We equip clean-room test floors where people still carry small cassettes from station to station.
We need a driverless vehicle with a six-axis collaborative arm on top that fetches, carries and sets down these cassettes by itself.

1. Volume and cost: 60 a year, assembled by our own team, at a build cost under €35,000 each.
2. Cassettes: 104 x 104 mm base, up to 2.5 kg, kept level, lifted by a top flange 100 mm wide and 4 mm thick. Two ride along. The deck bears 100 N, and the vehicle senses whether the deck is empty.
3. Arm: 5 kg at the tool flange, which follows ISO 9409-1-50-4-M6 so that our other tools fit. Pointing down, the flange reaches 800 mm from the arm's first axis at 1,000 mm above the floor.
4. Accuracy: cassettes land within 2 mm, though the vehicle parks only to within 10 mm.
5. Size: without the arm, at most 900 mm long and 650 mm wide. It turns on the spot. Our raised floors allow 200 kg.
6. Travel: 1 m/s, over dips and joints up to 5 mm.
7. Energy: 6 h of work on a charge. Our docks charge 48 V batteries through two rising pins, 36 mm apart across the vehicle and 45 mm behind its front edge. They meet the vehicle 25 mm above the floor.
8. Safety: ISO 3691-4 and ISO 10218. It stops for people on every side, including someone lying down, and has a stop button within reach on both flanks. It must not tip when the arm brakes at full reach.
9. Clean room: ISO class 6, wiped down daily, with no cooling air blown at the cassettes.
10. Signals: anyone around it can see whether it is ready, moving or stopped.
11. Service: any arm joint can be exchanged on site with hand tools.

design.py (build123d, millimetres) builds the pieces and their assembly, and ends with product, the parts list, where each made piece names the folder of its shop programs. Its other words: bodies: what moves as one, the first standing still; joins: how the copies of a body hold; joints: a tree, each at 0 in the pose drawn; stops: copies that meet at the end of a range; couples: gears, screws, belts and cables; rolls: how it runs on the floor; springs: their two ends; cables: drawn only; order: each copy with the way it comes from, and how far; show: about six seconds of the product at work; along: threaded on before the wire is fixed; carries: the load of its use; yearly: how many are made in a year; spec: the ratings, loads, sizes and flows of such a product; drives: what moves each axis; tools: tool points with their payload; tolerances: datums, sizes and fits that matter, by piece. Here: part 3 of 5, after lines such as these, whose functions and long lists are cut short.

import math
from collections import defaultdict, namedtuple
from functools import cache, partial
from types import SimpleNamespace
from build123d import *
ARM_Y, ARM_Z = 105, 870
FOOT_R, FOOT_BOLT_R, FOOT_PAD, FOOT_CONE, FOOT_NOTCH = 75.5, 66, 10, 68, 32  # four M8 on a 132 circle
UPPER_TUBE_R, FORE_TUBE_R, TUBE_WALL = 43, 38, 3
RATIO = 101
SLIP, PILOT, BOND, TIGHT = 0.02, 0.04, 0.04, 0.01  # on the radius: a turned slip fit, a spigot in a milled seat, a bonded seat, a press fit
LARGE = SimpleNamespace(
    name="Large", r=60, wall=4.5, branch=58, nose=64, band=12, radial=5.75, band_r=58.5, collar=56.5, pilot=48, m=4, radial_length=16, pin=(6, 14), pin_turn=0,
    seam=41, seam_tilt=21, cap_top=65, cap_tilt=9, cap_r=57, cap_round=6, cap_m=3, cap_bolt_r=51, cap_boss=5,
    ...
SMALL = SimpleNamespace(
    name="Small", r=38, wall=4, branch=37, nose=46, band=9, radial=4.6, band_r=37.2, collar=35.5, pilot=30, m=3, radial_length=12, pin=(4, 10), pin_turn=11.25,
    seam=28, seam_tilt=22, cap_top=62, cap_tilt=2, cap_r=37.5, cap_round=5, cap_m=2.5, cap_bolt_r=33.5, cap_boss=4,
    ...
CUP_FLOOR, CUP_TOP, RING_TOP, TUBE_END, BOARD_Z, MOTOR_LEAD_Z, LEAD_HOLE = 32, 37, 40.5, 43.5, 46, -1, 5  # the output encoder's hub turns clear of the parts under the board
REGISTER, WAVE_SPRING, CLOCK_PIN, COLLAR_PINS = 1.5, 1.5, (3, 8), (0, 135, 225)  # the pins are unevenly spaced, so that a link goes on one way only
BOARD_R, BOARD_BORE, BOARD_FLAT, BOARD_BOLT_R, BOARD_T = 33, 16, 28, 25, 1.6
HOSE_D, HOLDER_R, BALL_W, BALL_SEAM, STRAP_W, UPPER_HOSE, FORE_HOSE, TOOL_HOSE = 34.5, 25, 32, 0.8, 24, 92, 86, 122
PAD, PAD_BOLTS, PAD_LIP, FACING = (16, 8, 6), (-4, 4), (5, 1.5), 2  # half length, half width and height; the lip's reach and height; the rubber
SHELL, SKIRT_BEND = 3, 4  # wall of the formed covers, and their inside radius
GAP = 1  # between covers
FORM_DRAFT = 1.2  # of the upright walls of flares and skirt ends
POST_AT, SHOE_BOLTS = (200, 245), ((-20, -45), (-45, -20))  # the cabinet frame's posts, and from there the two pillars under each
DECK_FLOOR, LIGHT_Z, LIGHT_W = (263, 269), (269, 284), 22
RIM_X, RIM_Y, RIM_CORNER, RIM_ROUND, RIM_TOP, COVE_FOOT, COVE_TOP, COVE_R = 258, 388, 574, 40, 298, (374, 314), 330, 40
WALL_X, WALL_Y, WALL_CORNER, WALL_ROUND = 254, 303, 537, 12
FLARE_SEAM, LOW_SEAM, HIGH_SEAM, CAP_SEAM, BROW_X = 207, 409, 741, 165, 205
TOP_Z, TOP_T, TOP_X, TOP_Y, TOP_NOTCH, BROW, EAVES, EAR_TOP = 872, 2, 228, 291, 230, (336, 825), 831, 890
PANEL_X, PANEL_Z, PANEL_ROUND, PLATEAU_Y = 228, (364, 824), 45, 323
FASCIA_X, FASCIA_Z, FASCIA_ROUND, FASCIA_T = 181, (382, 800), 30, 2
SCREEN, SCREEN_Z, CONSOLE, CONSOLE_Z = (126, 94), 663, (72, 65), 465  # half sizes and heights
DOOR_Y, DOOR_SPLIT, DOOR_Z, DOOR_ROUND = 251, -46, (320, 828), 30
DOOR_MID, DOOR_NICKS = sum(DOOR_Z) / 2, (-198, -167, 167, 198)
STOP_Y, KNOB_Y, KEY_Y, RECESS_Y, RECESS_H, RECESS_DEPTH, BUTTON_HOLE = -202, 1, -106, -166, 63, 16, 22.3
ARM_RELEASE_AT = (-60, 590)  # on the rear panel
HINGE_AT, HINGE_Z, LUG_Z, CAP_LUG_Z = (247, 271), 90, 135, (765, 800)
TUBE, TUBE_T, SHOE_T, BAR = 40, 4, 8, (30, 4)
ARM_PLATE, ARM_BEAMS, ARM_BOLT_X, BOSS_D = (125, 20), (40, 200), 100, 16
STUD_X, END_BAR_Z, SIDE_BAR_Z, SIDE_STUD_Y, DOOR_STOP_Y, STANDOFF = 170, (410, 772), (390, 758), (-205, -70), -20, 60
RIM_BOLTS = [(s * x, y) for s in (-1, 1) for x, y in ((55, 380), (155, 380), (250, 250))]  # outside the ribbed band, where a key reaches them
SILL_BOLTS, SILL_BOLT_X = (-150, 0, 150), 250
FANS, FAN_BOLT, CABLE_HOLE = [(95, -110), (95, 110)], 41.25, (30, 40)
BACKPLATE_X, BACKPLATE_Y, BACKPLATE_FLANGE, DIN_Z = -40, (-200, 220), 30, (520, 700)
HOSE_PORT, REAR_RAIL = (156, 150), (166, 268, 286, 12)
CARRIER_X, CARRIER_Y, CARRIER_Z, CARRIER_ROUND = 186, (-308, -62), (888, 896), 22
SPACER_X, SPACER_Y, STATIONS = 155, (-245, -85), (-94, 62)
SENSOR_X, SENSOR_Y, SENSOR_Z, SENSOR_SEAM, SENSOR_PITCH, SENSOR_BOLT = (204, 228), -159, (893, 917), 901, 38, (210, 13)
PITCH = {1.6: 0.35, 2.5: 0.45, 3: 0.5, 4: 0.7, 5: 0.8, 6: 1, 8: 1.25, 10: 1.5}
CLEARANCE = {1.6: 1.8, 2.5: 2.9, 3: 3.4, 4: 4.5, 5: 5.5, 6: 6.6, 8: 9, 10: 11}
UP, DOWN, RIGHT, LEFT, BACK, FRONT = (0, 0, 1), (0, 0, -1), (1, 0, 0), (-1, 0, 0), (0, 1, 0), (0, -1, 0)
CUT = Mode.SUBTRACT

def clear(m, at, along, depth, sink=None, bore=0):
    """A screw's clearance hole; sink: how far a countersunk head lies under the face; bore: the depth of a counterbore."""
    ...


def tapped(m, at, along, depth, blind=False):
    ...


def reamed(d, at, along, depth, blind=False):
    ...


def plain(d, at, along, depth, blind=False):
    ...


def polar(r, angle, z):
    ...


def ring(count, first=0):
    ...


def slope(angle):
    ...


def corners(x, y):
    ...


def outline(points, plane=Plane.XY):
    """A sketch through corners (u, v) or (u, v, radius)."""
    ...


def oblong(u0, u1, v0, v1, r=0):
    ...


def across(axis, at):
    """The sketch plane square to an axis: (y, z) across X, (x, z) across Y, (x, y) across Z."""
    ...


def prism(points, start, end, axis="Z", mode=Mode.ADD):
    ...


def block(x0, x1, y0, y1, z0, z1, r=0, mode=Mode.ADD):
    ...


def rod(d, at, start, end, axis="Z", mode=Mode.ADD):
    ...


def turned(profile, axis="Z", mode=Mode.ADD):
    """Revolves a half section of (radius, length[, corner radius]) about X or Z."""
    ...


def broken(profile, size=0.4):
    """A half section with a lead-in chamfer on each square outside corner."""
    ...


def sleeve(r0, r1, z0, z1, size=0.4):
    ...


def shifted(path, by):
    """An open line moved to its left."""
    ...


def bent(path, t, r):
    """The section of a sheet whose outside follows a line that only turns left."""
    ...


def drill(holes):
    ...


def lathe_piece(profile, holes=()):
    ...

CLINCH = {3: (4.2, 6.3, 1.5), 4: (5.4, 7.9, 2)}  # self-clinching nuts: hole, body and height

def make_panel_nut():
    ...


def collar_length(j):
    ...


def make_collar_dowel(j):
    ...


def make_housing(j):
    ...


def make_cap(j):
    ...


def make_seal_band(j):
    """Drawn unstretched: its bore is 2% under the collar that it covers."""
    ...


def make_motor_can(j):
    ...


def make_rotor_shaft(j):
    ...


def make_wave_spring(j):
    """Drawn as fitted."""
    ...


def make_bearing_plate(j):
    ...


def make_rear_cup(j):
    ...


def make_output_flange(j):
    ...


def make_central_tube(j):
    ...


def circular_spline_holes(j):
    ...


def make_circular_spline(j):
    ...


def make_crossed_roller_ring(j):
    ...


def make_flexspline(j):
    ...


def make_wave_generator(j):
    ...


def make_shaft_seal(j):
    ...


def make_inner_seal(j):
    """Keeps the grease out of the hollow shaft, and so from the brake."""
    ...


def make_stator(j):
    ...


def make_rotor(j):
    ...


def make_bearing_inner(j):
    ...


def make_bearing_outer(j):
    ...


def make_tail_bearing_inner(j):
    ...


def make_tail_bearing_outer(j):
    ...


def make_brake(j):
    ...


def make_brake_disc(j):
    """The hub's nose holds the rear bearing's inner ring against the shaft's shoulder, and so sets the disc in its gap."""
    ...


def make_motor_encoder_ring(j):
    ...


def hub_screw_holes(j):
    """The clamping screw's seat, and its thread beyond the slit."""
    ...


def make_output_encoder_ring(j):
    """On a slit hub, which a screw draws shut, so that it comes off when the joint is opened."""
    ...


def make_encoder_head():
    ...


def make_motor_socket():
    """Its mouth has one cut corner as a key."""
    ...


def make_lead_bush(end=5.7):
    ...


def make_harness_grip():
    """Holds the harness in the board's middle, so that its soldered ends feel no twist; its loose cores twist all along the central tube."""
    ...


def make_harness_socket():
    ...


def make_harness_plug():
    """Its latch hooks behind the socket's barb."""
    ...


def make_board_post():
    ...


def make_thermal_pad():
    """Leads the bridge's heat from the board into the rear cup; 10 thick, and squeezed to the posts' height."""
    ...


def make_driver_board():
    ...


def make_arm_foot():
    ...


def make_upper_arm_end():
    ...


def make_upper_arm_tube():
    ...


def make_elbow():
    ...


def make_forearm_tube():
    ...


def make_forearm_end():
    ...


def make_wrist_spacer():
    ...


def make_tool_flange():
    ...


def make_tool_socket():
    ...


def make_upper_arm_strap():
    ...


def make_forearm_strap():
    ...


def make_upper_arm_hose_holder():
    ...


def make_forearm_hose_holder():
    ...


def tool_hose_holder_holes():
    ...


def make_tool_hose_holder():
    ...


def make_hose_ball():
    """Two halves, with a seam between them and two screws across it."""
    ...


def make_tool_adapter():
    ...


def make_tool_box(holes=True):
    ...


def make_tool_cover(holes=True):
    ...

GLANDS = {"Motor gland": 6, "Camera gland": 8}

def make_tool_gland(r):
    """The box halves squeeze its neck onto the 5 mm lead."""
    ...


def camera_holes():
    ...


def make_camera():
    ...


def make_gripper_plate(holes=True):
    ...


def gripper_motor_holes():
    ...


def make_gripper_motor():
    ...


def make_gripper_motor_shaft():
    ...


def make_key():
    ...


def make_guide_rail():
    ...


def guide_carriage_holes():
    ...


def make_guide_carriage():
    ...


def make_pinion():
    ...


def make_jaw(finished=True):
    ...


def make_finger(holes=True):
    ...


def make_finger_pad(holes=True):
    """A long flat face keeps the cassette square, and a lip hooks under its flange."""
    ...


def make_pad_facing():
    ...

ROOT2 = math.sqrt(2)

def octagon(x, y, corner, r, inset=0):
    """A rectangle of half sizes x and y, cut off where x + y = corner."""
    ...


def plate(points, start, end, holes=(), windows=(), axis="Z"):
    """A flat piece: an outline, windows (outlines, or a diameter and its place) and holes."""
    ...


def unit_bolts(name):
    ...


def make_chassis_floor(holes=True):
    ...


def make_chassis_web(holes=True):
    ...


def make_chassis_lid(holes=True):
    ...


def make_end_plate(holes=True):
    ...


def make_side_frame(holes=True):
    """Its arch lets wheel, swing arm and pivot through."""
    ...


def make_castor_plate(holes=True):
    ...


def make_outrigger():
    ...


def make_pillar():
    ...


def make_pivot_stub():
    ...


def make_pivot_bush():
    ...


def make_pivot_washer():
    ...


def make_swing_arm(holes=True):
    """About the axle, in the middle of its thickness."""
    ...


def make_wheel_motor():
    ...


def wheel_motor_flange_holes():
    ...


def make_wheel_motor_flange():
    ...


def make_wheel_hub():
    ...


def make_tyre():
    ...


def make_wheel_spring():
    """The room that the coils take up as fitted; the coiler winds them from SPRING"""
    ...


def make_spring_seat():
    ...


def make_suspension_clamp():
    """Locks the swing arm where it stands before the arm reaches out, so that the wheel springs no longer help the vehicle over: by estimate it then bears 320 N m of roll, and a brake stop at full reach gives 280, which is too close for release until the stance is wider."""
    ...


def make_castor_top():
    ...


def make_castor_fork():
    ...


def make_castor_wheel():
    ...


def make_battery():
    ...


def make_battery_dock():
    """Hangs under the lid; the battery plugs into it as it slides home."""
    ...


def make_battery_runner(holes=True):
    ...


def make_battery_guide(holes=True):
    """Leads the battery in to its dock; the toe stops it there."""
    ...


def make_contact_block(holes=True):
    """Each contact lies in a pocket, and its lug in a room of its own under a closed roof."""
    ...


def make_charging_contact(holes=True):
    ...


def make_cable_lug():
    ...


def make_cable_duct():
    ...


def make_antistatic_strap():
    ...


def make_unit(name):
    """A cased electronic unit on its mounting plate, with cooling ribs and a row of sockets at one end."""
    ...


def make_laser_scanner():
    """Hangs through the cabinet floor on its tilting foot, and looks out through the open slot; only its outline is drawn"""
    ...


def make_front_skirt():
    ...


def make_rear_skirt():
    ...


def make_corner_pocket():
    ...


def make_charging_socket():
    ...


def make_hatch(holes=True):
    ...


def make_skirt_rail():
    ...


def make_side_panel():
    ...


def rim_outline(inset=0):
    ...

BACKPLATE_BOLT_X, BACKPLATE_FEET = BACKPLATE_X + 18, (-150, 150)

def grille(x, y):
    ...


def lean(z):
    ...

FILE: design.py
def flare_body(inset=0, bottom=LIGHT_Z[1], top=LOW_SEAM):
    """A nose, a bevel and drafted walls, with the cove scooped out of the front."""
    (cove_y, cove_z), middle = COVE_FOOT, 552
    wall = lambda z: (z, WALL_X + lean(z), cove_y - (z - cove_z) * slope(FORM_DRAFT), WALL_CORNER + lean(z) * ROOT2, WALL_ROUND, 1)
    flare = (RIM_TOP - bottom) * slope(FORM_DRAFT)
    rows = [(bottom, RIM_X + flare, RIM_Y + flare, RIM_CORNER + flare * ROOT2, RIM_ROUND, 1), (RIM_TOP - 0.45 * inset, RIM_X, RIM_Y, RIM_CORNER, RIM_ROUND, 1), (cove_z - 0.7 * inset, WALL_X + lean(cove_z), cove_y, middle, 26, 0.8), wall(COVE_TOP - 0.35 * inset), wall(top)]
    cove = shifted([(-WALL_Y - lean(top + 10), top + 10), (-WALL_Y - lean(COVE_TOP), COVE_TOP), (-cove_y - 20, cove_z - 20 * (COVE_TOP - cove_z) / (cove_y - WALL_Y))], inset)
    with BuildPart() as part:
        loft([outline(octagon(x - inset, y - inset * k, corner - inset * k * ROOT2, r - inset), across("Z", z)) for z, x, y, corner, r, k in rows], ruled=True)
        prism([cove[0], (*cove[1], COVE_R + inset), cove[2], (cove[2][0], top + 10)], -300, 300, "X", CUT)
    return part.part


def panel_outline(more=0):
    return oblong(-PANEL_X - more, PANEL_X + more, PANEL_Z[0] - more, PANEL_Z[1] + more, PANEL_ROUND + more)


def doors_outline(more=0):
    return oblong(-DOOR_Y - more, DOOR_Y + more, DOOR_Z[0] - more, DOOR_Z[1] + more, DOOR_ROUND + more)


def make_flare():
    with BuildPart() as part:
        add(flare_body())
        add(flare_body(SHELL, LIGHT_Z[1] - 5, LOW_SEAM + 5), mode=CUT)
        block(-300, 300, -400, -FLARE_SEAM, LIGHT_Z[1] + 0.2, 500, mode=Mode.INTERSECT)
        prism(panel_outline(GAP), -WALL_Y - 10, -WALL_Y + 10, "Y", CUT)
        prism(doors_outline(2 * GAP), -300, 300, "X", CUT)
    return part.part


def flare_rib_holes():
    return [tapped(4, (x, -y, LIGHT_Z[1]), UP, 10) for x, y in RIM_BOLTS]


def make_flare_rib(holes=True):
    """Bonded into the flare's nose."""
    with BuildPart() as part:
        prism(rim_outline(SHELL), LIGHT_Z[1], LIGHT_Z[1] + 10)
        prism(rim_outline(26), LIGHT_Z[1], LIGHT_Z[1] + 10, mode=CUT)
        block(-300, 300, -FLARE_SEAM - 2, 400, 0, 500, mode=CUT)
        if holes:
            drill(flare_rib_holes())
    return part.part


SILL_END = FLARE_SEAM - 0.4


def sill_section():
    return [(RIM_X - 20, LIGHT_Z[1]), (RIM_X, LIGHT_Z[1]), (RIM_X, RIM_TOP), (WALL_X + 2, COVE_FOOT[1]), (WALL_X + 2, DOOR_Z[0] - GAP), (RIM_X - 20, DOOR_Z[0] - GAP)]


def sill_holes():
    return [tapped(4, (SILL_BOLT_X, y, LIGHT_Z[1]), UP, 11, True) for y in SILL_BOLTS]


def make_sill():
    return plate(sill_section(), -SILL_END, SILL_END, sill_holes(), axis="Y")


# ---------------------------------------------------------------- Frame
FRAME_TOP_Z, TUBE_R = TOP_Z - TOP_T, 5
POST_MID = (LOW_SEAM + HIGH_SEAM) / 2
POST_FACE = POST_AT[1] + TUBE / 2
BEAM_TOP = ARM_Z - ARM_PLATE[1]
END_BAR_Y, SIDE_BAR_X = PLATEAU_Y - SHELL - STANDOFF, WALL_X - SHELL - STANDOFF  # outer faces, a spacer's length behind the covers
SIDE_TUBES = {"Right frame tube": 1, "Left frame tube": -1}
TUBES = {"Frame post": ("Z", DECK_FLOOR[1] + SHOE_T, FRAME_TOP_Z), **{name: ("Y", TUBE / 2 - POST_AT[1], POST_AT[1] - TUBE / 2) for name in SIDE_TUBES}, "Frame cross tube": ("X", TUBE / 2 - POST_AT[0], POST_AT[0] - TUBE / 2), "Arm beam": ("X", TUBE / 2 - POST_AT[0], POST_AT[0] - TUBE / 2)}


def frame_tube_holes(name):
    h = TUBE / 2
    if name == "Frame post":
        return [tapped(4, (0, -h, z), BACK, TUBE_T) for z in (POST_MID - LUG_Z, POST_MID + LUG_Z, *CAP_LUG_Z, *(DOOR_MID + a + b for a in (-HINGE_Z, HINGE_Z) for b in (-12, 12)))]
    if name in SIDE_TUBES:
        x = SIDE_TUBES[name] * (SENSOR_BOLT[0] - POST_AT[0])
        bolts = [SENSOR_Y + s * SENSOR_BOLT[1] for s in (-1, 1)]
        return [clear(5, (x, y, h), DOWN, TUBE_T) for y in bolts] + [plain(10, (x, y, -h), UP, TUBE_T) for y in bolts] + [plain(d, (x, SENSOR_Y + s * SENSOR_PITCH, t * h), (0, 0, -t), TUBE_T) for s in (-1, 1) for t, d in ((1, 8), (-1, LEAD_HOLE))]
    if name == "Frame cross tube":
        return [tapped(4, (s * SPACER_X, 0, h), DOWN, TUBE_T) for s in (-1, 1)]
    return [plain(BOSS_D, (s * ARM_BOLT_X, 0, h), DOWN, TUBE) for s in (-1, 1)] + [clear(4, (BACKPLATE_BOLT_X, 0, -h), UP, TUBE_T), plain(9, (BACKPLATE_BOLT_X, 0, h), DOWN, TUBE_T)]


def make_frame_tube(name):
    axis, start, end = TUBES[name]
    h, inner = TUBE / 2, TUBE / 2 - TUBE_T
    return plate(oblong(-h, h, -h, h, TUBE_R), start, end, frame_tube_holes(name), [oblong(-inner, inner, -inner, inner, TUBE_R - TUBE_T)], axis)


def beam_boss_profile():
    return broken([(0, BEAM_TOP - TUBE), (BOSS_D / 2 - PILOT, BEAM_TOP - TUBE), (BOSS_D / 2 - PILOT, BEAM_TOP), (0, BEAM_TOP)])


def beam_boss_holes():
    return [tapped(8, (0, 0, BEAM_TOP), DOWN, 18, True)]


def make_beam_boss():
    """Welded through a beam, so that the arm plate's screws pull on solid steel."""
    return lathe_piece(beam_boss_profile(), beam_boss_holes())


def frame_shoe_holes():
    """Like all holes whose pattern spans several members, they are drilled through one jig on the welded frame."""
    return [clear(10, (x, y, DECK_FLOOR[1]), UP, SHOE_T) for x, y in SHOE_BOLTS]


def make_frame_shoe(holes=True):
    return plate([(24, 24, 4), (-59, 24, 4), (-59, -22, 8), (-22, -59, 8), (24, -59, 4)], DECK_FLOOR[1], DECK_FLOOR[1] + SHOE_T, frame_shoe_holes() if holes else (), [(12, (0, 0))])


def frame_end_bar_holes():
    return [plain(5, (s * STUD_X, -END_BAR_Y, 0), BACK, BAR[1]) for s in (-1, 1)]


def make_frame_end_bar(holes=True):
    x = POST_AT[0] - TUBE / 2
    return plate(oblong(-x, x, -BAR[0] / 2, BAR[0] / 2), -END_BAR_Y, BAR[1] - END_BAR_Y, frame_end_bar_holes() if holes else (), axis="Y")


def frame_side_bar_holes():
    return [plain(5, (SIDE_BAR_X, y, 0), LEFT, BAR[1]) for y in (*SIDE_STUD_Y, DOOR_STOP_Y)]


def make_frame_side_bar(holes=True):
    y = POST_AT[1] - TUBE / 2
    return plate(oblong(-y, y, -BAR[0] / 2, BAR[0] / 2), SIDE_BAR_X - BAR[1], SIDE_BAR_X, frame_side_bar_holes() if holes else (), axis="X")


def arm_plate_bolt_holes():
    return [clear(8, (s * ARM_BOLT_X, y, ARM_Z), DOWN, ARM_PLATE[1], bore=9) for s in (-1, 1) for y in ARM_BEAMS]


def arm_plate_holes():
    at = lambda r, a: (polar(r, a, 0)[0], ARM_Y + polar(r, a, 0)[1], ARM_Z)
    return arm_plate_bolt_holes() + [tapped(8, at(FOOT_BOLT_R, a), DOWN, ARM_PLATE[1]) for a in ring(4, 45)] + [reamed(7.98, at(FOOT_BOLT_R - 2, a), DOWN, 12, True) for a in (0, 180)]


def make_arm_plate(holes=True):
    return plate(oblong(-ARM_PLATE[0], ARM_PLATE[0], ARM_BEAMS[0] - TUBE / 2, ARM_BEAMS[1] + TUBE / 2, 10), BEAM_TOP, ARM_Z, arm_plate_holes() if holes else (), [(60, (0, ARM_Y))])


# ---------------------------------------------------------------- Posts, caps and top cover
def lug(z0, z1):
    """Reaches from a corner piece to the frame post."""
    block(POST_AT[0] - 9, WALL_X - 1, -POST_FACE - 4, -POST_FACE, z0, z1)
    for z in (z0, z1 - 2.5):
        prism([(POST_AT[0] + 8, -POST_FACE - 3), (PANEL_X + 3, 2 - WALL_Y), (WALL_CORNER - WALL_Y - 1, 2 - WALL_Y), (WALL_X - 2, WALL_X - WALL_CORNER + 2), (WALL_X - 2, -POST_FACE - 3)], z, z + 2.5)


def lug_holes(heights):
    return [clear(4, (POST_AT[0], -POST_FACE - 4, z), BACK, 4) for z in heights]


def make_corner_post():
    outer = [(PANEL_X + GAP, -WALL_Y), (WALL_CORNER - WALL_Y, -WALL_Y), (WALL_X, WALL_X - WALL_CORNER), (WALL_X, -DOOR_Y - GAP)]
    inner = shifted(outer, SHELL)
    with BuildPart() as part:
        prism([outer[0], (*outer[1], CREASE_ROUND), (*outer[2], WALL_ROUND), outer[3], inner[3], (*inner[2], WALL_ROUND - SHELL), (*inner[1], CREASE_ROUND - SHELL), inner[0]], LOW_SEAM + 0.4, HIGH_SEAM - 0.4)
        for z in (POST_MID - LUG_Z, POST_MID + LUG_Z):
            lug(z - 12, z + 12)
        drill(lug_holes((POST_MID - LUG_Z, POST_MID + LUG_Z)))
    return part.part


# Height; y of the front, x of the crease; x of the side, y where it ends
CAP_ROWS = [(HIGH_SEAM + 0.4, WALL_Y, WALL_CORNER - WALL_Y, WALL_X, WALL_CORNER - WALL_X), (795, WALL_Y, WALL_CORNER - WALL_Y, WALL_X, WALL_CORNER - WALL_X), (PANEL_Z[1], 329, 223, WALL_X, 276), (EAVES, 330, 221, WALL_X, 274), (TOP_Z, TOP_Y, 212, TOP_X, 261), (EAR_TOP - 5, 279, 208, 220, 257), (EAR_TOP, 268, 200, 211, 250)]


CAP_EASE, CREASE_ROUND = (14, 3, 3, 5, 4), 10  # how far above and below each inner row the blend runs


def cap_loft(rows, end):
    return [outline([(160, -y), (crease, -y, CREASE_ROUND), (x, -side, WALL_ROUND), (x, -end), (160, -end)], across("Z", z)) for z, y, crease, x, side in rows]


def blended(rows, eases):
    """Stretches of rows: straight ones, and a curved one round each inner row."""
    mix = lambda a, b, share: tuple(u + share * (v - u) for u, v in zip(a, b))
    stretches = [[rows[0]]]
    for before, row, after, ease in zip(rows, rows[1:], rows[2:], eases):
        start, end = (mix(row, other, ease / abs(other[0] - row[0])) for other in (before, after))
        stretches[-1].append(start)
        stretches += [[start, mix(row, mix(start, end, 0.5), 0.5), end], [end]]
    return [*stretches[:-1], [*stretches[-1], rows[-1]]]


def corner_cap(hand):
    inner = [(z, y - 4, crease - 2, x - SHELL, side - 2) for z, y, crease, x, side in CAP_ROWS[:3]] + [(EAVES - 2, 324, 219, WALL_X - SHELL, 272), (FRAME_TOP_Z + 0.2, TOP_Y - 3, 210, TOP_X - 3, 260)]
    with BuildPart() as part:
        for rows in blended(CAP_ROWS, CAP_EASE):
            loft(cap_loft(rows, CAP_SEAM + 0.4), ruled=len(rows) == 2)
        loft(cap_loft([(HIGH_SEAM - 1, *inner[0][1:]), *inner[1:]], CAP_SEAM - 1), ruled=True, mode=CUT)
        block(0, BROW_X + 0.4, -400, 0, 0, TOP_Z + 0.2, mode=CUT)
        block(0, TOP_X - 3.1, -TOP_NOTCH - 0.4, 0, FRAME_TOP_Z - 5, TOP_Z + 0.2, mode=CUT)
        prism([(0, TOP_Z), (168, TOP_Z), (168, TOP_Z + 1), (198, EAR_TOP + 0.5, 25), (230, EAR_TOP + 0.5), (230, 900), (0, 900)], -400, 0, "Y", CUT)
        prism([(0, TOP_Z + 0.1), (-228, TOP_Z + 0.1), (-228, TOP_Z + 1), (-256, EAR_TOP + 0.5, 25), (-290, EAR_TOP + 0.5), (-290, 900), (0, 900)], 0, 300, "X", CUT)
        prism(panel_outline(GAP), -400, -WALL_Y + 10, "Y", CUT)
        prism(doors_outline(GAP), 0, 300, "X", CUT)
        lug(CAP_LUG_Z[0] - 12, CAP_LUG_Z[1] + 10)
        drill(lug_holes(CAP_LUG_Z))
        if hand < 0:
            mirror(about=Plane.YZ, mode=Mode.REPLACE)
    return part.part


def make_right_corner_cap():
    return corner_cap(1)


def make_left_corner_cap():
    return corner_cap(-1)


def top_cover_paths():
    brow = [(WALL_Y - 2, BROW[1]), BROW, (TOP_Y, TOP_Z)]
    eaves = [(WALL_X, EAVES), (TOP_X, TOP_Z)]
    return [half + [(-u, z) for u, z in half[::-1]] for half in (brow, eaves)]


def top_cover_openings():
    sensors = [(d, (s * SENSOR_BOLT[0], SENSOR_Y + k * y)) for s in (-1, 1) for k in (-1, 1) for d, y in ((6, SENSOR_BOLT[1]), (LEAD_HOLE, SENSOR_PITCH))]
    return [(2 * FOOT_R + 2, (0, ARM_Y)), (44.2, HOSE_PORT), *sensors, *((5, (s * SPACER_X, y)) for s in (-1, 1) for y in (*SPACER_Y, POST_AT[1])), *((4.5, h.at[:2]) for h in rear_rail_holes())]


def make_top_cover():
    brow, eaves = top_cover_paths()
    with BuildPart() as part:
        prism(bent(brow, TOP_T, 2), -BROW_X, BROW_X, "X")
        prism(bent(eaves, TOP_T, 2), -CAP_SEAM, CAP_SEAM, "Y")
        block(3.5 - TOP_X, TOP_X - 3.5, -TOP_NOTCH, TOP_NOTCH, FRAME_TOP_Z, TOP_Z)
        for d, at in top_cover_openings():
            rod(d, at, FRAME_TOP_Z, TOP_Z, mode=CUT)
    return part.part


def rear_rail_holes():
    return [tapped(4, (x, sum(REAR_RAIL[1:3]) / 2 + 2, TOP_Z), UP, 7, True) for x in (-120, 120)]


def rear_rail_section():
    _, y0, y1, h = REAR_RAIL
    return [(y0 + 4, TOP_Z), (y1, TOP_Z), (y1, TOP_Z + h), (y0, TOP_Z + h), (y0, TOP_Z + 6), (y0 + 4, TOP_Z + 6)]

def make_rear_rail():
    return plate(rear_rail_section(), -REAR_RAIL[0], REAR_RAIL[0], rear_rail_holes(), axis="X")


def hose_port_profile():
    return broken([(HOSE_D / 2 + 0.5, -8), (22, -8), (22, 0), (28, 0), (28, 1.5), (HOSE_D / 2 + 0.5, 1.5)])


def make_hose_port():
    return lathe_piece(hose_port_profile())


HOSE_END = TOP_Z - 16


def make_hose_ring():
    """Sits in a corrugation under the port, so that the hose can't be pulled out."""
    return lathe_piece(sleeve(HOSE_D / 2, 22, -12, -8))


# ---------------------------------------------------------------- Front and rear panels
PANEL_BACK = WALL_Y - 2


def panel_body(inset=0, beyond=0):
    """The pillow from its rim to the flat that carries the fascia; beyond carries its flanks on behind the rim."""
    rise = PLATEAU_Y - PANEL_BACK
    rim, flat = (PANEL_X + 3, 1.5 - PANEL_Z[0], PANEL_Z[1] + 1.5, PANEL_ROUND), (FASCIA_X + 2, 2 - FASCIA_Z[0], FASCIA_Z[1] + 2, FASCIA_ROUND + 2)
    sections = []
    for y in (PANEL_BACK - beyond, PLATEAU_Y - inset):
        x, low, high, r = (a + (b - a) * (y - PANEL_BACK) / rise - inset * math.hypot(1, (b - a) / rise) for a, b in zip(rim, flat))
        sections.append(outline(oblong(-x, x, -low, high, r), across("Y", -y)))
    with BuildPart() as part:
        loft(sections, ruled=True)
    return part.part


def fascia_openings():
    return [oblong(14 - SCREEN[0] - 1, SCREEN[0] - 13, SCREEN_Z - SCREEN[1] + 13, SCREEN_Z + SCREEN[1] - 13, 6.5), oblong(13 - CONSOLE[0], CONSOLE[0] - 13, CONSOLE_Z - CONSOLE[1] + 8, CONSOLE_Z + CONSOLE[1] - 8, 6.5)]


def bezel_studs(half):
    return corners(half[0] - 7, half[1] - 25)


def bezel_bolts():
    return [(x, z + v) for half, z in ((SCREEN, SCREEN_Z), (CONSOLE, CONSOLE_Z)) for x, v in bezel_studs(half)]


def panel_studs():
    return [(s * STUD_X, z) for s in (-1, 1) for z in END_BAR_Z]


def rear_vents():
    """Air inlet."""
    return [oblong(-110, 110, z - 4, z + 4, 3.9) for z in range(640, 741, 20)]


def panel_holes(front):
    return [clear(4, (x, -PLATEAU_Y, z), BACK, SHELL) for x, z in panel_studs() + (bezel_bolts() if front else [])]


def end_panel(front):
    with BuildPart() as part:
        add(panel_body())
        add(panel_body(SHELL, 1), mode=CUT)
        prism(panel_outline(), -PLATEAU_Y, -PANEL_BACK, "Y", Mode.INTERSECT)
        for opening in fascia_openings() if front else rear_vents():
            prism(opening, -PLATEAU_Y - 1, -PANEL_BACK, "Y", CUT)
        if not front:
            rod(BUTTON_HOLE, ARM_RELEASE_AT, -PLATEAU_Y - 1, -PANEL_BACK, "Y", CUT)
        drill(panel_holes(front))
    return part.part


def make_front_panel():
    return end_panel(True)


def make_rear_panel():
    return end_panel(False)


def make_fascia():
    windows = fascia_openings() + [(4.5, p) for p in bezel_bolts()] + [(4, p) for p in panel_studs()]
    return plate(oblong(-FASCIA_X, FASCIA_X, *FASCIA_Z, FASCIA_ROUND), -PLATEAU_Y - FASCIA_T, -PLATEAU_Y, windows=windows, axis="Y")


def bezel_unit(half, r, margin, glass):
    """A panel unit whose bezel lies on y = 0, with four studs behind it."""
    (w, h), (u, v) = half, margin
    prism(oblong(-w, w, -h, h, r), -3, 0, "Y")
    prism(oblong(u - w, w - u, v - h, h - v, 7), 0, 38, "Y")
    prism(glass, -3, -1, "Y", CUT)
    for at in bezel_studs(half):
        rod(4, at, 0, 11, "Y")


SCREEN_GLASS, CONSOLE_GLASS = oblong(-121, 121, -90, 90), oblong(-34, 37, -14, 42)
CONSOLE_KEYS, CONSOLE_STOP = [(x, -48) for x in (-14, 17, 48)], (-50, -45)


def pane(opening, room=1.2):
    (u0, v0, _), _, (u1, v1, _), _ = opening
    return plate(oblong(u0 + room, u1 - room, v0 + room, v1 - room), -2.2, -1, axis="Y")


def make_screen():
    with BuildPart() as part:
        bezel_unit(SCREEN, 4, (14, 14), SCREEN_GLASS)
    return part.part


def make_screen_glass():
    return pane(SCREEN_GLASS)


def make_operator_panel():
    with BuildPart() as part:
        bezel_unit(CONSOLE, 8, (14, 9), CONSOLE_GLASS)
        for at in CONSOLE_KEYS:
            rod(19, at, -5, -3, "Y")
        rod(26, CONSOLE_STOP, -10, -3, "Y")
        rod(10, CONSOLE_STOP, -18, -10, "Y")
    return part.part


def make_operator_panel_glass():
    return pane(CONSOLE_GLASS)


def make_operator_stop_button():
    return lathe_piece([(0, 8), (5, 8), (5, 0), (11, 0), (11, 7), (16, 9), (16, 22, 4), (0, 23)])


# ---------------------------------------------------------------- Doors, about the height of their middle
DOOR_H, DOOR_IN = (DOOR_Z[1] - DOOR_Z[0]) / 2, WALL_X - SHELL
DOOR_OPEN = round(180 - math.degrees(math.atan2(HINGE_AT[1] - DOOR_Y - GAP, DOOR_IN - HINGE_AT[0]) + math.asin(2 / math.hypot(HINGE_AT[1] - DOOR_Y - GAP, DOOR_IN - HINGE_AT[0]))), 1)
LEAF_STUDS = [(222, z) for z in (-10, 10)]


PROP_AT, PROP = (-238, 0), 30  # a spacer that bears on the frame post when the stop button is struck


def side_studs():
    return [(y, z - DOOR_MID) for y in SIDE_STUD_Y for z in SIDE_BAR_Z]


def make_switch_panel():
    edge = DOOR_SPLIT - GAP / 2
    points = [(-DOOR_Y, -DOOR_H, DOOR_ROUND), (edge, -DOOR_H), (edge, -RECESS_H), (RECESS_Y, -RECESS_H, 22), (RECESS_Y, RECESS_H, 22), (edge, RECESS_H), (edge, DOOR_H), (-DOOR_Y, DOOR_H, DOOR_ROUND)]
    return plate(points, DOOR_IN, WALL_X, windows=[(BUTTON_HOLE, (STOP_Y, 0))] + [(4, p) for p in (*side_studs(), PROP_AT)], axis="X")


def make_door():
    edge = DOOR_SPLIT + GAP / 2
    points = [(edge, -DOOR_H), (DOOR_Y, -DOOR_H, DOOR_ROUND), (DOOR_Y, DOOR_H, DOOR_ROUND), (edge, DOOR_H)]
    return plate(points, DOOR_IN, WALL_X, windows=[(BUTTON_HOLE, (KNOB_Y, 0))] + [oblong(edge - 2, edge + 2, z - 2.5, z + 2.5, 1) for z in DOOR_NICKS] + [(4, (y, z + s * HINGE_Z)) for s in (-1, 1) for y, z in LEAF_STUDS], axis="X")


def make_door_pocket():
    edge, floor = DOOR_SPLIT - GAP / 2, WALL_X - RECESS_DEPTH
    shape = lambda more, end: [(RECESS_Y - more, -RECESS_H - more, 22 + more), (end, -RECESS_H - more), (end, RECESS_H + more), (RECESS_Y - more, RECESS_H + more, 22 + more)]
    with BuildPart() as part:
        prism(shape(2.5, edge), floor - 2.5, DOOR_IN, "X")
        prism(shape(10, edge), DOOR_IN - 2.5, DOOR_IN, "X")
        loft([outline(shape(more, edge - 2.5), across("X", x)) for more, x in ((-7, floor), (0, DOOR_IN))], mode=CUT)
        block(floor, WALL_X, edge - 2.5, edge, 0.3 - RECESS_H, RECESS_H - 0.3)
        prism([(floor, edge - 26), (WALL_X - 1, edge - 26, 3), (WALL_X - 1, edge - 14, 3), (floor, edge - 14)], -50, 50)
        for z in (-52, 44):
            block(floor, WALL_X - 2, edge - 15, edge - 1, z, z + 8)
        rod(BUTTON_HOLE, (KEY_Y, 0), floor - 3, floor, "X", CUT)
    return part.part


def make_stop_switch():
    return lathe_piece([(0, -42), (10.5, -42), (10.5, -14), (11, -14), (11, 0), (17, 0), (17, 10, 2), (0, 10)])


def make_stop_button():
    return lathe_piece([(0, 10), (15, 10), (15, 24), (20.5, 28), (20.5, 37, 4), (0, 39)])


def make_main_switch():
    with BuildPart() as part:
        turned([(0, -36), (10.5, -36), (10.5, -12), (11, -12), (11, 0), (21, 0), (21, 5, 2), (0, 5)])
        block(-15, 15, -3, 3, 5, 9, 2)
    return part.part


def make_arm_release_switch():
    with BuildPart() as part:
        turned([(0, -36), (10.5, -36), (10.5, -12), (11, -12), (11, 0), (15, 0), (15, 5, 2), (9, 5), (9, 12, 1), (0, 12)])
        block(-4, 4, -1, 1, 2, 12, mode=CUT)
    return part.part


def make_latch_body():
    return lathe_piece([(5.05, -17), (11, -17), (11, 0), (15, 0), (15, 2), (5.05, 2)])


LATCH_CAM = -RECESS_DEPTH - 2.9  # passes 0.4 behind the pocket


def make_latch_knob():
    return lathe_piece([(0, LATCH_CAM), (5, LATCH_CAM), (5, 2.1), (24, 2.1), (24, 15, 3), (0, 16)], [tapped(5, (0, 0, LATCH_CAM), UP, 9, True)])


def make_latch_cam():
    return plate(oblong(-10, 10, -62, 10, 9), LATCH_CAM - 3, LATCH_CAM, [clear(5, (0, 0, LATCH_CAM), DOWN, 3)])


def hinge_leaf_holes():
    return [clear(4, (POST_AT[0], POST_FACE + 3, z), FRONT, 3) for z in (-12, 12)]


def make_hinge_leaf():
    """Concealed swan-neck hinge."""
    x, y = HINGE_AT
    with BuildPart() as part:
        block(POST_AT[0] - 10, POST_AT[0] + 19, POST_FACE, POST_FACE + 3, -20, 20)
        for z in (-11, 7):
            prism([(POST_AT[0] + 10, POST_FACE + 0.5), (x + 3.6, POST_FACE + 0.5, 3), (x + 3.6, y + 4, 3), (POST_AT[0] + 10, y + 4)], z, z + 4)
        rod(4, HINGE_AT, -8, 8)
        drill(hinge_leaf_holes())
    return part.part


def make_hinge_neck():
    x, y = HINGE_AT
    with BuildPart() as part:
        rod(52, HINGE_AT, -6.8, 6.8)
        rod(44, HINGE_AT, -6.8, 6.8, mode=CUT)
        block(x - 30, DOOR_IN, y - 30, y + 2, -10, 10, mode=Mode.INTERSECT)
        block(x - 24, x, y - 2, y + 2, -6.8, 6.8)
        rod(7.4, HINGE_AT, -6.8, 6.8)
        rod(4.08, HINGE_AT, -7, 7, mode=CUT)
        block(DOOR_IN - 3, DOOR_IN, LEAF_STUDS[0][0] - 9, y - 23, -17, 17)
        drill([clear(4, (DOOR_IN, u, z), LEFT, 3) for u, z in LEAF_STUDS])
    return part.part


# ---------------------------------------------------------------- Carrier deck
NESTS = {"Locating block": (oblong(-15, 15, -13, 13, 3.5), 8, [(0, -228), (0, -109)]), "Stop bar": (oblong(-40, 46, -17, 7, 3.5), 28, [(73, -107)]), "Corner wedge": ([(-16, -9, 2), (18, -9, 2), (-16, 14, 2)], 0, [(102, -230)])}
NEST_H, NEST_AT, NEST_SIZE, NEST_ROUND, NEST_LEAD, NEST_FLARE = 8, (5, -221), 105, 1.6, 5, 30  # the blocks hold a 104 cassette on all four sides with 0.5 of play a side if its corners are rounded by 1.6 or more, under a lead-in of 2.9


def nest_holes(name):
    pitch = NESTS[name][1]
    return [clear(3, (x, y, NEST_H), DOWN, NEST_H, sink=0.2) for x, y in ([(-pitch, 0), (pitch, 0)] if pitch else [(-10, 2), (-1, -3.5)])]


def nest_rooms(name):
    """The cassette's room, seen from each place of this block."""
    return [oblong(NEST_AT[0] - x, NEST_AT[0] + NEST_SIZE - x, NEST_AT[1] - y, NEST_AT[1] + NEST_SIZE - y, NEST_ROUND) for x, y in NESTS[name][2]]


def make_nest(name, finished=True):
    with BuildPart() as part:
        prism(NESTS[name][0], 0, NEST_H)
        for room in nest_rooms(name):
            prism(room, 0, NEST_H, mode=CUT)
            if finished:
                extrude(outline(room, across("Z", NEST_H - NEST_LEAD)), amount=NEST_LEAD + 1, dir=UP, taper=-NEST_FLARE, mode=CUT)
        if finished:
            drill(nest_holes(name))
    return part.part


def nest_places(name):
    return [(station + x, y) for station in STATIONS for x, y in NESTS[name][2]]


def carrier_bolt_holes():
    return [clear(4, (s * SPACER_X, y, CARRIER_Z[1]), DOWN, CARRIER_Z[1] - CARRIER_Z[0], sink=0) for s in (-1, 1) for y in SPACER_Y]


def carrier_plate_holes():
    return carrier_bolt_holes() + [tapped(3, (x + h.at[0], y + h.at[1], CARRIER_Z[1]), DOWN, CARRIER_Z[1] - CARRIER_Z[0]) for name in NESTS for x, y in nest_places(name) for h in nest_holes(name)]


def make_carrier_plate(holes=True):
    with BuildPart() as part:
        block(-CARRIER_X, CARRIER_X, *CARRIER_Y, *CARRIER_Z, CARRIER_ROUND)
        for station in STATIONS:
            for x, y0, y1 in ((-36, -298, -214), (-16, -196, -124)):
                block(station + x, station + x + 18, y0, y1, CARRIER_Z[1], CARRIER_Z[1] + 3, 3)
        if holes:
            drill(carrier_plate_holes())
    return part.part


def carrier_spacer_profile():
    bore, r, (low, high), edge = CLEARANCE[4] / 2, 12, (TOP_Z, CARRIER_Z[0]), 0.4
    return [(bore, low), (r - edge, low), (r, low + edge), (r, high - edge), (r - edge, high), (bore, high)]


def make_carrier_spacer():
    return lathe_piece(carrier_spacer_profile())


SENSOR_MID = SENSOR_Z[1] - 8


def sensor_bar_holes():
    x, y = SENSOR_BOLT
    return [tapped(5, (x, s * y, TOP_Z), UP, 15, True) for s in (-1, 1)] + [plain(5, (x, s * SENSOR_PITCH, TOP_Z), UP, SENSOR_MID - TOP_Z - 4) for s in (-1, 1)]


def make_sensor_bar(holes=True):
    with BuildPart() as part:
        block(*SENSOR_X, -63, 63, SENSOR_SEAM, SENSOR_Z[1], 4)
        block(SENSOR_X[0], SENSOR_X[1] - 0.6, -62.4, 62.4, SENSOR_Z[0], SENSOR_SEAM, 4)
        block(SENSOR_X[0], SENSOR_X[0] + 14, -46, 46, TOP_Z, SENSOR_Z[0])
        for s in (-1, 1):
            prism(oblong(s * SENSOR_PITCH - 12, s * SENSOR_PITCH + 12, SENSOR_MID - 5, SENSOR_MID + 5, 3.2), SENSOR_X[0], SENSOR_X[0] + 12, "X", CUT)
        if holes:
            drill(sensor_bar_holes())
    return part.part


def make_light_barrier():
    return plate(oblong(-11.95, 11.95, SENSOR_MID - 4.95, SENSOR_MID + 4.95, 3.2), SENSOR_X[0], SENSOR_X[0] + 12, axis="X")


# ---------------------------------------------------------------- Electrical panel
BACKPLATE_T, BACKPLATE_WINDOW = 2, (50, (120, 595))
MOUNTED = {"Arm controller": (0, 385), "Computer": (-80, 712), "Wireless router": (140, 700)}  # y and z on the panel's left face
DIN_Y, DIN_BOLTS = (-170, 190), (-160, 10, 180)
DIN_UNITS = {"Main breaker": ((36, 82, 70), [(-132, 1)]), "Auxiliary fuse": ((18, 78, 62), [(-103, 1)]), "Contactor": ((45, 80, 90), [(-70, 1), (-20, 1)]), "Converter fuse": ((18, 78, 62), [(15, 1)]),
             "Converter": ((64, 124, 112), [(60, 1)]), "Terminal block": ((50, 60, 46), [(140, 1)]), "Safety controller": ((108, 100, 112), [(-110, 0)]), "IO module": ((63, 100, 70), [(-18, 0)]),
             "Network switch": ((72, 100, 80), [(60, 0)]), "Brake relay": ((36, 100, 70), [(170, 0)])}  # sizes, then y and rail of each copy
POWER_BOARD, POWER_BOARD_AT, POWER_POST = (70, 40), (0, 360), BOARD_Z - CUP_TOP
POWER_OUTLETS = [(-60, 0)] + [(16 * k - 44, y) for y in (30, -30) for k in range(7)]  # the inlet, then fourteen outlets


def backplate_path():
    return [(BACKPLATE_X + BACKPLATE_FLANGE, BEAM_TOP - TUBE), (BACKPLATE_X, BEAM_TOP - TUBE), (BACKPLATE_X, DECK_FLOOR[1]), (BACKPLATE_X + BACKPLATE_FLANGE, DECK_FLOOR[1])]


def backplate_bolt_holes():
    return [clear(4, (BACKPLATE_BOLT_X, y, DECK_FLOOR[1] + BACKPLATE_T), DOWN, BACKPLATE_T) for y in BACKPLATE_FEET], [plain(CLINCH[4][0], (BACKPLATE_BOLT_X, y, BEAM_TOP - TUBE - BACKPLATE_T), UP, BACKPLATE_T) for y in ARM_BEAMS]


def power_board_bolts():
    return corners(POWER_BOARD[0] - 5, POWER_BOARD[1] - 5)


def backplate_nuts():
    """Thread, the face that they stand on, and their y and z: for the cased units, the rails and the power board."""
    return [(4, RIGHT, [(y + u, z + v) for name, (y, z) in MOUNTED.items() for u, v in unit_bolts(name)]), (4, LEFT, [(y, z) for z in DIN_Z for y in DIN_BOLTS]),
            (3, LEFT, [(POWER_BOARD_AT[0] + u, POWER_BOARD_AT[1] + v) for u, v in power_board_bolts()])]


def backplate_nut_holes():
    return [plain(CLINCH[m][0], (BACKPLATE_X, y, z), RIGHT, BACKPLATE_T) for m, _, points in backplate_nuts() for y, z in points]


def make_electrical_panel():
    with BuildPart() as part:
        prism(bent(backplate_path(), BACKPLATE_T, 2), *BACKPLATE_Y, "Y")
        rod(*BACKPLATE_WINDOW, BACKPLATE_X, BACKPLATE_X + BACKPLATE_T, "X", CUT)
        drill(sum(backplate_bolt_holes(), []) + backplate_nut_holes())
    return part.part


def din_rail_holes():
    return [clear(4, (y, 0, 1), DOWN, 1) for y in DIN_BOLTS]


def make_din_rail():
    half = [(13.5, 0), (13.5, 6.5), (17.5, 6.5), (17.5, 7.5), (12.5, 7.5), (12.5, 1)]  # EN 60715, 35 x 7.5
    return plate(half + [(-u, v) for u, v in half[::-1]], *DIN_Y, din_rail_holes(), axis="X")


def make_din_unit(name):
    w, h, d = DIN_UNITS[name][0]
    foot = [(20, 4), (16.9, 4), (16.9, 6.5), (17.5, 6.5), (17.5, 7.5)]
    body = [(22, 4), (22, 7.5), (h / 2, 7.5), (h / 2, 0.75 * d), (h / 2 - 14, 0.75 * d), (h / 2 - 14, d)]
    half = foot[::-1] + body
    with BuildPart() as part:
        prism(half + [(-u, v) for u, v in half[::-1]], -w / 2, w / 2, "X")
        with Locations([(0, s * (h / 2 - 7), 0.75 * d) for s in (-1, 1)]):
            with GridLocations(9, 1, int(w / 9) - 1, 1):
                Cylinder(2.5, 8, mode=CUT)
    return part.part


def power_board_holes():
    return [plain(3.2, (x, y, BOARD_T), DOWN, BOARD_T) for x, y in power_board_bolts()]


def make_power_board():
    return plate(oblong(-POWER_BOARD[0], POWER_BOARD[0], -POWER_BOARD[1], POWER_BOARD[1], 2), 0, BOARD_T, power_board_holes())


def fan_holes():
    return [clear(4, (x, y, 25), DOWN, 25) for x, y in corners(FAN_BOLT, FAN_BOLT)]


def make_fan():
    with BuildPart() as part:
        block(-46, 46, -46, 46, 0, 25, 4)
        rod(88, (0, 0), 0, 25, mode=CUT)
        rod(34, (0, 0), 0, 22)
        for a in ring(4, 20):
            prism([polar(r, a + s * w, 0)[:2] for r, s, w in ((15, -1, 8), (45, -1, 3), (45, 1, 3), (15, 1, 8))], 0, 3)
        with PolarLocations(29, 7):
            with Locations(Location((0, 0, 13), (35, 0, 0))):
                Box(26, 20, 1.2)
        drill(fan_holes())
    return part.part


GUARD_T = 4


def fan_guard_holes():
    return [clear(4, (x, y, 25 + GUARD_T), DOWN, GUARD_T) for x, y in corners(FAN_BOLT, FAN_BOLT)]


def make_fan_guard():
    return plate(oblong(-46, 46, -46, 46, 4), 25, 25 + GUARD_T, fan_guard_holes(), grille(0, 0))


def make_grommet(t):
    return lathe_piece([(21, -2), (28, -2), (28, 0), (25, 0), (25, t), (28, t), (28, t + 2), (21, t + 2)])


# ---------------------------------------------------------------- List of pieces
AL, AL_SHEET, STEEL = "aluminium 6061-T6", "aluminium 5052-H32", "mild steel S235"
WHITE, GREY, BLACK, RED, FRAME_GREY = "#f4f4f4 paint", "#b8b8ba paint", "#1b1b1d plastic", "#e01b24 plastic", "dark grey paint"
PIECES, MAKERS = {}, {}


def made(name, maker, material, finish, **more):
    MAKERS[name] = maker
    PIECES[name] = {"folder": name.lower().replace(" ", "_"), "material": material, "finish": finish, **more}


def bought(name, maker, what, material, finish, grams, holes=(), threads=(), **more):
    MAKERS[name] = maker
    threads = [*threads, *(thread(h.tap, h.at, tuple(Vector(h.at) + Vector(h.along) * h.tap_depth), male=False) for h in holes if h.tap)]
    PIECES[name] = {"bought": what, "material": material, "finish": finish, "grams": grams, **({"threads": threads} if threads else {}), **more}


def standard(name, maker, what, **more):
    MAKERS[name], PIECES[name] = maker, {"bought": what, **more}
    return name


def thread(d, start, end, male=True, pitch=None):
    return {"male": male, "d": d, "pitch": pitch or PITCH[d], "from": list(start), "to": list(end)}


# Reducer size, motor, brake, rotor bearing, tail bearing; grams of circular spline, roller ring, flexspline, wave generator, stator, rotor, brake, disc, bearing, tail bearing
CATALOGUE = {"Large": ("25", "76 mm 48 V 500 W 2 N m", "2 N m", "6806", "6704", (400, 480, 130, 140, 600, 160, 240, 35, 24, 6)),
             "Small": ("14", "44 mm 48 V 120 W 0.35 N m", "0.4 N m", "6802", "6700", (130, 170, 35, 30, 130, 35, 75, 10, 7, 2))}
for j in (LARGE, SMALL):
    size, motor, torque, rotor_bearing, tail_bearing, grams = CATALOGUE[j.name]
    reducer, motor, brake = f"strain wave reducer size {size}, high-torque hat type, {RATIO}:1, with crossed roller bearing", f"frameless motor {motor} with thermistor", f"spring-applied brake 48 V {torque}"
    made(f"{j.name} housing", partial(make_housing, j), "aluminium A356", WHITE)
    made(f"{j.name} cap", partial(make_cap, j), "resin", WHITE)
    made(f"{j.name} motor can", partial(make_motor_can, j), AL, "aluminium")
    made(f"{j.name} rotor shaft", partial(make_rotor_shaft, j), "alloy steel 42CrMo4", "steel")
    made(f"{j.name} bearing plate", partial(make_bearing_plate, j), AL, "aluminium")
    made(f"{j.name} rear cup", partial(make_rear_cup, j), AL, "aluminium")
    made(f"{j.name} output flange", partial(make_output_flange, j), "aluminium 7075-T6", "aluminium")
    made(f"{j.name} central tube", partial(make_central_tube, j), AL, "aluminium")
    bought(f"{j.name} seal band", partial(make_seal_band, j), f"flat sealing ring {2 * j.collar:g} x {collar_length(j)}", "silicone", "#ececec plastic", round(j.r * j.band / 70))
    bought(f"{j.name} circular spline", partial(make_circular_spline, j), reducer, "steel", "steel", grams[0], circular_spline_holes(j))
    bought(f"{j.name} crossed roller ring", partial(make_crossed_roller_ring, j), reducer, "steel", "steel", grams[1])
    bought(f"{j.name} flexspline", partial(make_flexspline, j), reducer, "steel", "steel", grams[2])
    bought(f"{j.name} wave generator", partial(make_wave_generator, j), reducer, "steel", "steel", grams[3])
    bought(f"{j.name} stator", partial(make_stator, j), motor, "steel", "copper", grams[4])
    bought(f"{j.name} rotor", partial(make_rotor, j), motor, "steel", "nickel", grams[5])
    bought(f"{j.name} brake", partial(make_brake, j), brake, "steel", "blackened steel", grams[6])
    bought(f"{j.name} brake disc", partial(make_brake_disc, j), brake, "steel", "steel", grams[7])
    bought(f"{j.name} shaft seal", partial(make_shaft_seal, j), f"radial shaft seal {2 * j.shaft_r:g} x {2 * j.seal[0]:g} x {j.seal[1]}", "rubber NBR", "black rubber", j.seal[1])
    for part, inner, outer, number, weight in (("bearing", make_bearing_inner, make_bearing_outer, rotor_bearing, grams[8]), ("tail bearing", make_tail_bearing_inner, make_tail_bearing_outer, tail_bearing, grams[9])):
        bought(f"{j.name} {part} inner ring", partial(inner, j), f"thin ball bearing {number}-2Z", "steel", "steel", round(0.4 * weight, 1))
        bought(f"{j.name} {part} outer ring", partial(outer, j), f"thin ball bearing {number}-2Z", "steel", "steel", round(0.6 * weight, 1))
    bought(f"{j.name} inner seal", partial(make_inner_seal, j), f"radial shaft seal {2 * j.shaft_r - 2:g} x {2 * j.inner_seal:g} x {j.seal[1]}", "rubber NBR", "black rubber", j.seal[1] - 1)
    bought(f"{j.name} wave spring", partial(make_wave_spring, j), "wave spring washer for a {} bore, {} thick, {} high free, {} N at {}".format(2 * j.bearing[0], *j.spring, WAVE_SPRING), "spring steel", "steel", round(j.bearing[0] * j.spring[0] / 11, 1), flexible=True)
    bought(f"{j.name} collar dowel", partial(make_collar_dowel, j), "hardened dowel pin {} m6 x {} with a pulling thread".format(*j.pin), "steel", "steel", round(j.pin[0] ** 2 * j.pin[1] / 180, 1))
    bought(f"{j.name} motor encoder ring", partial(make_motor_encoder_ring, j), f"magnetic encoder ring {2 * j.encoder_r} mm, absolute", "steel", "blackened steel", j.encoder_r // 2)
    bought(f"{j.name} output encoder ring", partial(make_output_encoder_ring, j), f"magnetic encoder ring {2 * j.encoder_r} mm, absolute, on a clamping hub", "steel", "blackened steel", j.encoder_r // 2, hub_screw_holes(j)[1])
bought("Lead bush", make_lead_bush, f"cable bush for a {LEAD_HOLE} hole", "rubber NBR", "black rubber", 0.1)
bought("Deck bush", partial(make_lead_bush, 8.3), f"cable bush for a {LEAD_HOLE} hole, 8 long", "rubber NBR", "black rubber", 0.15)
bought("Encoder head", make_encoder_head, "magnetic encoder read head 5 V, absolute, SPI at logic level", "PA6", BLACK, 1)
bought("Motor socket", make_motor_socket, "keyed in-line motor socket, three poles 15 A (30 A peak) and two for a thermistor", "PA6", "yellow plastic", 2)
bought("Harness socket", make_harness_socket, "keyed in-line connector with latch, 60 V, two poles of 30 A and four of 3 A", "PA6", BLACK, 3)
bought("Harness plug", make_harness_plug, PIECES["Harness socket"]["bought"], "PA6", BLACK, 3)
bought("Harness grip", make_harness_grip, f"slit cable clamp grommet for a {BOARD_BORE} hole", "rubber NBR", "black rubber", 1)
bought("Board post", make_board_post, f"hexagon spacer M3 x {BOARD_Z - CUP_TOP}, male and female", "brass", "nickel", 1.5, [tapped(3, (0, 0, BOARD_Z - CUP_TOP), DOWN, 6)], [thread(3, (0, 0, 0), (0, 0, -4.5))])
bought("Thermal pad", make_thermal_pad, "soft thermal pad 6 W/mK, 10 thick, self-adhesive", "silicone", "#8fa6c4 plastic", 9)
made("Driver board", make_driver_board, "FR4", "green")

for name, maker in (("Arm foot", make_arm_foot), ("Upper arm end", make_upper_arm_end), ("Upper arm tube", make_upper_arm_tube), ("Forearm tube", make_forearm_tube), ("Forearm end", make_forearm_end),
                    ("Wrist spacer", make_wrist_spacer), ("Tool flange", make_tool_flange), ("Tool box", make_tool_box), ("Tool cover", make_tool_cover), ("Finger", make_finger)):
    made(name, maker, AL, WHITE)
made("Elbow", make_elbow, "aluminium A356", WHITE)
made("Tool adapter", make_tool_adapter, AL_SHEET, WHITE)
bought("Tool hose holder", make_tool_hose_holder, "conduit end holder NW29 with flange foot", "PA6", WHITE, 80, tool_hose_holder_holes())
made("Gripper plate", make_gripper_plate, AL, "aluminium")
made("Pinion", make_pinion, "alloy steel 42CrMo4", "steel")
made("Jaw", make_jaw, "alloy steel 42CrMo4", "steel")
bought("Tool socket", make_tool_socket, "panel socket M8, 4 poles, 50 V 4 A", "brass", "nickel", 8, threads=[thread(8, (0, 0, 0), (0, 0, -10), pitch=1)])
for link, r, strap, holder in (("Upper arm", UPPER_TUBE_R, make_upper_arm_strap, make_upper_arm_hose_holder), ("Forearm", FORE_TUBE_R, make_forearm_strap, make_forearm_hose_holder)):
    bought(f"{link} strap", strap, f"conduit holder NW29 with hinged band clamp {2 * r}", "stainless steel 304", WHITE, 110)
    bought(f"{link} hose holder", holder, f"conduit holder NW29 with hinged band clamp {2 * r}", "PA6", WHITE, 55)
bought("Hose ball", make_hose_ball, "conduit protector ball NW29, two halves", "PA6", WHITE, 45)
bought("Hose ring", make_hose_ring, "conduit retaining ring NW29, two halves", "PA6", BLACK, 3)
for name, r in GLANDS.items():
    bought(name, partial(make_tool_gland, r), f"strain relief grommet for a 10 hole, boot {2 * r:g} across", "rubber NBR", "black rubber", r / 2)
bought("Camera", make_camera, "machine vision camera 24 V 3 W with lens", "aluminium", "#1b1b1d paint", 150, camera_holes())
bought("Gripper motor", make_gripper_motor, "worm gear servo motor 24 V 10 W 0.8 N m with encoder and RS-485 driver", "aluminium", "aluminium", 170, gripper_motor_holes())
bought("Key", make_key, "parallel key DIN 6885 B 2x2x6", "steel", "steel", 0.2)
bought("Gripper motor shaft", make_gripper_motor_shaft, PIECES["Gripper motor"]["bought"], "steel", "steel", 7)
bought("Guide rail", make_guide_rail, "miniature linear guide MGN9H, rail 72 long with end stops", "steel", "steel", 23)
bought("Guide carriage", make_guide_carriage, PIECES["Guide rail"]["bought"], "steel", "steel", 26, guide_carriage_holes())
made("Finger pad", make_finger_pad, AL, "#1b1b1d paint")
bought("Pad facing", make_pad_facing, f"self-adhesive rubber strip {FACING} thick, cut to length", "rubber NBR", "black rubber", 0.4)

for name, maker in (("Chassis floor", make_chassis_floor), ("Chassis web", make_chassis_web), ("Chassis lid", make_chassis_lid), ("End plate", make_end_plate), ("Side frame", make_side_frame), ("Castor plate", make_castor_plate),
                    ("Outrigger", make_outrigger), ("Pillar", make_pillar), ("Beam boss", make_beam_boss), ("Frame shoe", make_frame_shoe), ("Frame end bar", make_frame_end_bar), ("Frame side bar", make_frame_side_bar), *((name, partial(make_frame_tube, name)) for name in TUBES)):
    made(name, maker, STEEL, FRAME_GREY)
made("Pivot stub", make_pivot_stub, "steel C45", "blackened steel")
bought("Pivot washer", make_pivot_washer, "large washer ISO 7093 M8", "steel", "zinc steel", 6.2)
made("Wheel spring", make_wheel_spring, "spring steel", "blackened steel")
for name, maker in (("Swing arm", make_swing_arm), ("Wheel hub", make_wheel_hub), ("Spring seat", make_spring_seat), ("Arm plate", make_arm_plate), ("Carrier spacer", make_carrier_spacer)):
    made(name, maker, AL, "aluminium")
bought("Pivot bush", make_pivot_bush, "flanged plain bearing 20 x 23 x 11.5", "phosphor bronze", "bronze", 12)
bought("Wheel motor", make_wheel_motor, "servo motor 48 V 400 W with two-channel safety encoder, 0.6 N m brake and 20:1 planetary gearbox", "steel", "#1b1b1d paint", 2700)
bought("Wheel motor flange", make_wheel_motor_flange, PIECES["Wheel motor"]["bought"], "steel", "steel", 350, wheel_motor_flange_holes())
bought("Tyre", make_tyre, "urethane tyre 150 x 40 for bonding", "TPU", "light grey rubber", 320)
bought("Suspension clamp", make_suspension_clamp, "electric rail clamp 24 V 10 W for a 25 bar, self-locking, holds 1200 N, with signals for open and shut", "aluminium", "#33363a paint", 750)
for name, maker, material, finish, weight in (("Castor top", make_castor_top, "steel", "zinc steel", 200), ("Castor fork", make_castor_fork, "steel", "zinc steel", 150), ("Castor wheel", make_castor_wheel, "TPU", "dark grey rubber", 80)):
    bought(name, maker, "swivel castor 63 mm, 100 kg", material, finish, weight)
bought("Battery", make_battery, "LiFePO4 battery 48 V 40 Ah with protection, thermistor and fuse", "steel", "#25303c paint", 17500)
bought("Battery dock", make_battery_dock, "floating blind-mate battery connector 60 V 50 A with charging poles, on its bracket", "PA6", BLACK, 70)
made("Battery runner", make_battery_runner, "acetal (POM)", "white plastic")
made("Battery guide", make_battery_guide, "acetal (POM)", "white plastic")
made("Contact block", make_contact_block, "acetal (POM)", BLACK)
made("Charging contact", make_charging_contact, "brass C260", "nickel")
bought("Cable lug", make_cable_lug, "ring cable lug M4 for 4 mm2", "copper", "nickel", 1.5)
bought("Cable duct", make_cable_duct, "self-adhesive flat cable duct 16 x 8 with lid, cut to length", "PVC", "white plastic", 14)
bought("Antistatic strap", make_antistatic_strap, "conductive rubber earthing strap", "rubber", "black rubber", 5)
for name, what, weight in (("Wheel drive", "two-axis servo drive 48 V 2 x 30 A with soft start, 24 V logic supply, safe torque off, and brake outputs with a release input of their own", 1100), ("Navigation controller", "navigation controller 24 V 20 W with gyro", 900),
                           ("Arm controller", "robot controller 48 V 20 A with soft start, separate feeds for the joints' logic and brakes, 24 V logic supply, RS-485 tool port and safety inputs", 4500), ("Computer", "fanless computer 24 V 40 W", 1800), ("Wireless router", "wireless router 24 V 5 W", 300)):
    bought(name, partial(make_unit, name), what, "aluminium", "#33363a paint", weight)
bought("Laser scanner", make_laser_scanner, "safety laser scanner 24 V 4 W, 270 degrees, with network output and tilting foot", "PC", BLACK, 330)
for name, maker in (("Front skirt", make_front_skirt), ("Rear skirt", make_rear_skirt), ("Side panel", make_side_panel), ("Flare", make_flare), ("Front panel", make_front_panel), ("Rear panel", make_rear_panel), ("Sill", make_sill)):
    made(name, maker, "ABS", WHITE)

for name, maker in (("Corner pocket", make_corner_pocket), ("Corner post", make_corner_post), ("Right corner cap", make_right_corner_cap), ("Left corner cap", make_left_corner_cap), ("Door pocket", make_door_pocket)):
    made(name, maker, "resin", WHITE)
for name, maker in (("Hatch", make_hatch), ("Skirt rail", make_skirt_rail), ("Top cover", make_top_cover), ("Switch panel", make_switch_panel), ("Door", make_door)):
    made(name, maker, AL_SHEET, WHITE)
bought("Charging socket", make_charging_socket, "panel charging socket 60 V 20 A, M22", "PA6", BLACK, 30, threads=[thread(22, (0, 0, 0), (0, 0, -17), pitch=1)])
bought("Panel nut", make_panel_nut, "ring nut M22 x 1", "PA6", BLACK, 2, threads=[thread(22, (0, 0, 0), (0, 0, 4), male=False, pitch=1)])
